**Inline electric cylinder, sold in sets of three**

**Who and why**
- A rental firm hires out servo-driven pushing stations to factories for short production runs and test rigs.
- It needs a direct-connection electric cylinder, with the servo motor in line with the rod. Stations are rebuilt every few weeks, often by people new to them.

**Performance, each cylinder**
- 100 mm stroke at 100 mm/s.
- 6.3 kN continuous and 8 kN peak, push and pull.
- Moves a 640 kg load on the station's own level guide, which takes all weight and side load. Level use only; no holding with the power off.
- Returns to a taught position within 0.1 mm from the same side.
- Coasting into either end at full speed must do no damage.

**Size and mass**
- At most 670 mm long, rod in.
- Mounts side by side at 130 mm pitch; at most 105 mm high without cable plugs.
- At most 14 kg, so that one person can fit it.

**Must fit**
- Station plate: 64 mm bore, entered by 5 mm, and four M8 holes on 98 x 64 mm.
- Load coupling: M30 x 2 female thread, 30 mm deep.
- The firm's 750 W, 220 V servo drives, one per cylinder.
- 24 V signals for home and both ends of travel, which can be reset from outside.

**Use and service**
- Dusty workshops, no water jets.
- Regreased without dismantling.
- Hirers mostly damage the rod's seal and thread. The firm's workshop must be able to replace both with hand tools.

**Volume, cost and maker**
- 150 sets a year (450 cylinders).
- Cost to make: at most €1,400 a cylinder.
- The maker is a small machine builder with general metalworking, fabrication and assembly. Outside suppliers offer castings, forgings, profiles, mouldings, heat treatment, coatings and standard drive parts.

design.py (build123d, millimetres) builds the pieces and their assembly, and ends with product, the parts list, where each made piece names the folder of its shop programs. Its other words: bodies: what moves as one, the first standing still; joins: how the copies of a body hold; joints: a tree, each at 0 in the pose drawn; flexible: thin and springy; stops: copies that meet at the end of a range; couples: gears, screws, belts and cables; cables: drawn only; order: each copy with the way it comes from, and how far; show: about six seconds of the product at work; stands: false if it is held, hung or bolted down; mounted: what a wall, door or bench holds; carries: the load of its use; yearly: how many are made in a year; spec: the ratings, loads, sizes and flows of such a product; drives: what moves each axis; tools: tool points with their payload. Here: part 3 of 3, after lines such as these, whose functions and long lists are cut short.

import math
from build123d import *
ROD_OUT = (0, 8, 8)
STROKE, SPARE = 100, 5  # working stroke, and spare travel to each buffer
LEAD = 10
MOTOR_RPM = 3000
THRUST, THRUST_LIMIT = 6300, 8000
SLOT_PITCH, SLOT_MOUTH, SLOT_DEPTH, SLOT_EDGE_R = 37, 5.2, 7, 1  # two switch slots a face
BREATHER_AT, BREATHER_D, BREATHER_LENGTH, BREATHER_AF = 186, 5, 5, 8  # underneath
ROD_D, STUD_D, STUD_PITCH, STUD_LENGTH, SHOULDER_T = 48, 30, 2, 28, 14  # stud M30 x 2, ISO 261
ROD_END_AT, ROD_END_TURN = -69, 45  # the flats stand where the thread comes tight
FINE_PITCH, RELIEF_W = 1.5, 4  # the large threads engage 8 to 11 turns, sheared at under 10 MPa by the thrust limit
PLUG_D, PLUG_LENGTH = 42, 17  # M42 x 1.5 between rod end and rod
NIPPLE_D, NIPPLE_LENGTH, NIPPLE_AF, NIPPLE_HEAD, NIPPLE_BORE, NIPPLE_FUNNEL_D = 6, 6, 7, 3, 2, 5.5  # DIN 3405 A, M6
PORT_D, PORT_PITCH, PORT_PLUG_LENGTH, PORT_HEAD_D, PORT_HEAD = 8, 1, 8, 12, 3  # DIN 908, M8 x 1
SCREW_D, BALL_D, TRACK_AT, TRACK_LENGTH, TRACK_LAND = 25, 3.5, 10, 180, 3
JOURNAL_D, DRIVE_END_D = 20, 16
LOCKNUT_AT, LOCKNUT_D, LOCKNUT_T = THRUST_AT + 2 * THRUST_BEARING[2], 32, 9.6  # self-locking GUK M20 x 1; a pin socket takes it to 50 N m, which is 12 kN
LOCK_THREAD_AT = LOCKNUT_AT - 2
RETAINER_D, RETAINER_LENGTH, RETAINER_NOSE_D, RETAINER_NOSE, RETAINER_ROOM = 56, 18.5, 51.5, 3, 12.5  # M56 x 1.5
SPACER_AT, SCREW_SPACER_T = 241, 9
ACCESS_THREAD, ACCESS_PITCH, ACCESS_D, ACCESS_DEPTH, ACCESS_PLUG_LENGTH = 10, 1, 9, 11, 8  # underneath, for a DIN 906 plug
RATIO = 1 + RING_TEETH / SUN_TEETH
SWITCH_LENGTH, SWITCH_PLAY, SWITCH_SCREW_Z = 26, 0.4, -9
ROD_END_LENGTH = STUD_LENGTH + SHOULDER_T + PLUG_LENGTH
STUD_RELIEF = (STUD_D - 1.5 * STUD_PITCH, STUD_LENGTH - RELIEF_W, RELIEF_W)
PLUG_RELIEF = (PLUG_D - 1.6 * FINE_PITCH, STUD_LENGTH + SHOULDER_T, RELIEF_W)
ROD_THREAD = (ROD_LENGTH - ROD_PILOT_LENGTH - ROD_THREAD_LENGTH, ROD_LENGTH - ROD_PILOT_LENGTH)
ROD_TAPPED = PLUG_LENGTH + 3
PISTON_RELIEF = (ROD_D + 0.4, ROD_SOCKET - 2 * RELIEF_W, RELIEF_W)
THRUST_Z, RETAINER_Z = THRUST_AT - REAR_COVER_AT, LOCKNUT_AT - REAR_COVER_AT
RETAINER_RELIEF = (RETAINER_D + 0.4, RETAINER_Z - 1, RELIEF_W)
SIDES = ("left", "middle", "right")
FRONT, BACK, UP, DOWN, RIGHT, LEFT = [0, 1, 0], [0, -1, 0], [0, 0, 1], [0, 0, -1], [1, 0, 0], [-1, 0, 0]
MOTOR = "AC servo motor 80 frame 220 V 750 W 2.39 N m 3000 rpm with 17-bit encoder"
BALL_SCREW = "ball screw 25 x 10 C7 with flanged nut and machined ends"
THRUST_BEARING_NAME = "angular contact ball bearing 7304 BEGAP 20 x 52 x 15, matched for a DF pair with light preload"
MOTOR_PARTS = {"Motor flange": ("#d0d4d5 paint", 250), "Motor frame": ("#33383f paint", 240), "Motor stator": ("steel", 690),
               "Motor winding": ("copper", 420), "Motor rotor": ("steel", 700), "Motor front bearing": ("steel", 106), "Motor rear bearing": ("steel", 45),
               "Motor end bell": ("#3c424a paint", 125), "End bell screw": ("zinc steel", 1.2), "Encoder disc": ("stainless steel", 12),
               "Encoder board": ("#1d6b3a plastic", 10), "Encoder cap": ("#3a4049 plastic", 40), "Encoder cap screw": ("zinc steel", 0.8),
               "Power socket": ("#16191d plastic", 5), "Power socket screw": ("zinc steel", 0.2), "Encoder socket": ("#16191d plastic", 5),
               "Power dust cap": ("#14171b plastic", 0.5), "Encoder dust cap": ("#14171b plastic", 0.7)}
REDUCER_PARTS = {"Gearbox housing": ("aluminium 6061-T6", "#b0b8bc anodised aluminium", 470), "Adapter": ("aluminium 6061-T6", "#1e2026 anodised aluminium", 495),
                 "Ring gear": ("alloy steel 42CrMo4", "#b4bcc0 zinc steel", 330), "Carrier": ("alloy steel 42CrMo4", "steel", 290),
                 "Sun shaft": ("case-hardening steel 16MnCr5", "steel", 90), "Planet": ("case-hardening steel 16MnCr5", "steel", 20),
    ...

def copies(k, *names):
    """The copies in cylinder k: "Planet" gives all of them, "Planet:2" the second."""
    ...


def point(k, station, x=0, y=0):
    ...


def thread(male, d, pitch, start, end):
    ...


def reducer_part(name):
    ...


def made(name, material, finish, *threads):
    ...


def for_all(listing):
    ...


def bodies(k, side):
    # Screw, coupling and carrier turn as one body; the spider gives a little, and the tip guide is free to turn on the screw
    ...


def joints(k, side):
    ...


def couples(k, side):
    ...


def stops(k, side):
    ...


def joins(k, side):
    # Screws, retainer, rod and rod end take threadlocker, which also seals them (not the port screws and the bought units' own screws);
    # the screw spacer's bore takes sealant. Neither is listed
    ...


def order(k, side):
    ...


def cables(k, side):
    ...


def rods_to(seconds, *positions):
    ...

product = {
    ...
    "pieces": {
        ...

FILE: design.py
        **made("Rod end", "steel C45", "#6f7a85 zinc steel", thread(True, STUD_D, STUD_PITCH, 0, STUD_RELIEF[1]),
               thread(True, PLUG_D, FINE_PITCH, PLUG_RELIEF[1] + RELIEF_W, ROD_END_LENGTH)),
        **made("Rod", "steel C45", "#5c6166 chrome", thread(False, PLUG_D, FINE_PITCH, 0, ROD_TAPPED), thread(True, ROD_D, FINE_PITCH, *ROD_THREAD)),
        **made("Piston", "aluminium 7075-T6", "aluminium", thread(False, ROD_D, FINE_PITCH, 0, PISTON_RELIEF[1])),
        **made("Guide block", "acetal (POM)", "white plastic"),
        **made("Tip guide", "acetal (POM)", "white plastic"),
        **made("Thrust collar", "steel C45", "steel"),
        **made("Rear cover", "aluminium 6061-T6", "#40434a anodised aluminium",
               thread(False, RETAINER_D, FINE_PITCH, RETAINER_RELIEF[1] + RELIEF_W, RETAINER_Z + RETAINER_LENGTH)),
        **made("Bearing retainer", "steel C45", "blackened steel", thread(True, RETAINER_D, FINE_PITCH, RETAINER_NOSE, RETAINER_LENGTH)),
        **made("Screw spacer", "steel C45", "steel"),
        **made("Screw hub", "aluminium 7075-T6", "aluminium"),
        **made("Gearbox hub", "aluminium 7075-T6", "aluminium"),
        **made("Gearbox spacer", "steel C45", "steel"),
        **made("Coupling housing", "aluminium 6061-T6", "#26282e anodised aluminium"),
        **made("Motor plate", "aluminium 6061-T6", "#1e2026 anodised aluminium"),

        **{name: {"bought": MOTOR, "finish": finish, "grams": grams} for name, (finish, grams) in MOTOR_PARTS.items()},
        **{name: reducer_part(name) for name in REDUCER_PARTS},
        "Ball screw": {"bought": BALL_SCREW, "material": "hardened shaft steel", "finish": "steel", "grams": 820,
                       "threads": [thread(True, JOURNAL_D, 1, LOCK_THREAD_AT - TRACK_AT, SPACER_AT - TRACK_AT)]},
        "Ball nut": {"bought": BALL_SCREW, "material": "bearing steel 100Cr6", "finish": "steel", "grams": 440},
        "Screw bearing inner": {"bought": THRUST_BEARING_NAME, "material": "bearing steel 100Cr6", "finish": "steel", "grams": 50},
        "Screw bearing outer": {"bought": THRUST_BEARING_NAME, "material": "bearing steel 100Cr6", "finish": "steel", "grams": 95},
        "Locknut": {"bought": "self-locking slotted locknut GUK M20 x 1 with nylon insert", "material": "steel C45", "finish": "zinc steel", "grams": 26,
                    "threads": [thread(False, JOURNAL_D, 1, 0, LOCKNUT_T)]},
        "Tip circlip": {"bought": "circlip DIN 471 15 x 1", "material": "spring steel", "finish": "blackened steel", "grams": 0.8, "flexible": True},
        "Screw key": {"bought": "parallel key DIN 6885 A 5 x 5 x 14", "material": "steel C45", "finish": "steel", "grams": 2.5},
        "Shaft key": {"bought": "parallel key DIN 6885 A 6 x 6 x 14", "material": "steel C45", "finish": "steel", "grams": 3.6},
        "Spider": {"bought": "curved-jaw coupling spider size 19, urethane 98 Shore A, 40 x 12", "material": "TPU", "finish": "#9db52c plastic", "grams": 9},
        "Wiper": {"bought": "double-lip rod wiper DH 48 x 56 x 6.5, urethane", "material": "TPU", "finish": "black rubber", "grams": 3},
        "Lip seal": {"bought": "rotary shaft seal 20 x 30 x 5 NBR", "material": "rubber NBR", "finish": "black rubber", "grams": 3},
        "O-ring": {"bought": "ORING 67x2", "material": "rubber NBR"},
        "Front buffer": {"bought": "urethane buffer ring 46 x 56 x 4", "material": "TPU", "finish": "#d9a520 plastic", "grams": 4},
        "Rear buffer": {"bought": "urethane buffer ring 30 x 39 x 9", "material": "TPU", "finish": "#d9a520 plastic", "grams": 5},
        "Wear band": {"bought": "piston guide ring 63 x 60 x 6, filled PTFE", "material": "PTFE", "finish": "#6b4f35 plastic", "grams": 5, "flexible": True},
        "Magnet ring": {"bought": "rubber-bonded neodymium piston magnet 55 x 61 x 4", "material": "rubber NBR", "finish": "black rubber", "grams": 11},

        "Magnetic switch": {"bought": "magnetic cylinder switch for T-slot 24 V 100 mA PNP", "material": "PA6", "finish": "black plastic", "grams": 3,
                            "threads": [{"male": False, "d": 3, "pitch": 0.5, "from": [0, SWITCH_PLAY, SWITCH_SCREW_Z], "to": [0, SLOT_DEPTH - SWITCH_PLAY, SWITCH_SCREW_Z]}]},
        "Lead clip": {"bought": "rubber cable clip for T-slot", "material": "rubber NBR", "finish": "black rubber", "grams": 0.4},
        "Switch plug": {"bought": "keyed 3-pole plug, 2 mm pitch", "material": "PA6", "finish": "black plastic", "grams": 0.5},
        "Breather": {"bought": "sintered bronze breather plug M5", "material": "sintered bronze", "finish": "bronze", "grams": 1.5,
                     "threads": [thread(True, BREATHER_D, 0.8, 0, -BREATHER_LENGTH)]},
        "Grease nipple": {"bought": "funnel grease nipple DIN 3405 A M6", "material": "free-cutting steel 11SMnPb30", "finish": "zinc steel", "grams": 2,
                          "threads": [thread(True, NIPPLE_D, 1, 0, -NIPPLE_LENGTH)]},
        "Grease port screw": {"bought": "hexagon socket sealing screw with collar DIN 908 M8 x 1", "material": "steel C45", "finish": "zinc steel", "grams": 5,
                              "threads": [thread(True, PORT_D, PORT_PITCH, 0, -PORT_PLUG_LENGTH)]},
        "Adapter plug": {"bought": "domed, ribbed hole plug for a 12 mm hole", "material": "TPE", "finish": "#4a5058 plastic", "grams": 0.4},
        # Its taper thread, which seats and locks it, is drawn parallel
        "Access plug": {"bought": "hexagon socket screw plug DIN 906 M10 x 1", "material": "steel C45", "finish": "blackened steel", "grams": 4,
                        "threads": [thread(True, ACCESS_THREAD, ACCESS_PITCH, 0, -ACCESS_PLUG_LENGTH)]},
        "Switch screw": {"bought": "ISO4026 M3x5"},
        "Nut screw": {"bought": "ISO7380 M6x20", "finish": "blackened steel"},
        "Dowel": {"bought": "ISO2338 4x10"},
        **{name: {"bought": f"ISO4762 {size}", "finish": "blackened steel"} for name, size in (
            ("Cover screw", "M8x30"), ("Block screw", "M3x8"), ("Hub screw", "M5x16"), ("Housing screw", "M6x16"),
            ("Gearbox screw", "M6x25"), ("Plate screw", "M5x25"), ("Motor screw", "M6x20"))},
    },
    "bodies": {"frame": ["Barrel-1", "Barrel-2", "Barrel-3"], **dict(for_all(bodies))},
    "joins": for_all(joins),
    "joints": for_all(joints),
    "stops": for_all(stops),
    "couples": for_all(couples),
    # 2.39 N m x 5 x 2 pi / 10 mm x 0.85 = 6.4 kN. The amplifier limits the motor to 3.0 of its 7.17 N m, which is 8 kN.
    # Bringing the payload to full speed in 0.1 s takes 1.3 N m, with the rotor, the drive's drag and a guide friction of 0.1.
    # This is the build without a brake, for level axes only: the screw runs back under a steady load when the power is off, so it must not lift.
    "drives": [{"joint": f"{side} stroke", "by": copies(k, "Motor stator", "Motor rotor"), "rated": THRUST, "peak": THRUST_LIMIT,
                "speed": MOTOR_RPM / 60 / RATIO * LEAD, "brake": False} for k, side in enumerate(SIDES)],
    # The payload rides on the customer's level guide, and the rod pushes and pulls it; its weight is never on the rod or the screw.
    "tools": [{"on": f"Rod end-{k + 1}", "at": point(k, ROD_END_AT - out), "payload_kg": 640} for k, out in enumerate(ROD_OUT)],
    "carries": [{"on": [f"Rod end-{n}"], "newtons": THRUST, "way": BACK} for n in (1, 2, 3)],
    # Each cylinder has a servo amplifier of its own in the customer's cabinet; the cables to it are the customer's.
    #   220 V three-phase from the amplifier, 4.5 A rated, 13.5 A peak: power socket, 0.75 mm2 leads U, V, W to the winding, earth lead to the end bell.
    #   No part outside the earthed motor carries more than 24 V.
    #   5 V, 0.15 A from the amplifier's encoder port, with battery and RS-485: encoder socket, six-core lead to the encoder board.
    #   24 V, 0.1 A from the cabinet's control supply: three-core lead and keyed plug of each switch, to the inputs front limit, home and rear limit.
    #   The amplifier's electronic thermal relay guards the motor against overload, behind a 10 A breaker.
    #   The cabinet's stop button has the amplifier brake to rest, in 0.03 s; after 0.1 s its safety relay opens safe-torque-off and the contactor
    #   (stop category 1). On a trip or a power cut the amplifier's dynamic brake shorts the winding. There is no holding brake and no fan.
    "cables": for_all(cables),
    "order": for_all(order),
    "show": [rods_to(1.3, STROKE, STROKE, STROKE), rods_to(1.3, 0, 0, 0), rods_to(1.2, STROKE, STROKE / 2, 0), rods_to(1.2, 0, STROKE / 2, STROKE), rods_to(1.2, *ROD_OUT)],
    # Each cylinder is bolted to its machine by the front flange.
    "stands": False,
    "mounted": ["Front flange-1", "Front flange-2", "Front flange-3"],
    "spec": {"grams": 36900, "size": [348, 610, 94], "volts": 220, "watts": 3 * 750, "mates": [["Rod end-1", "M30x2"]]},
}
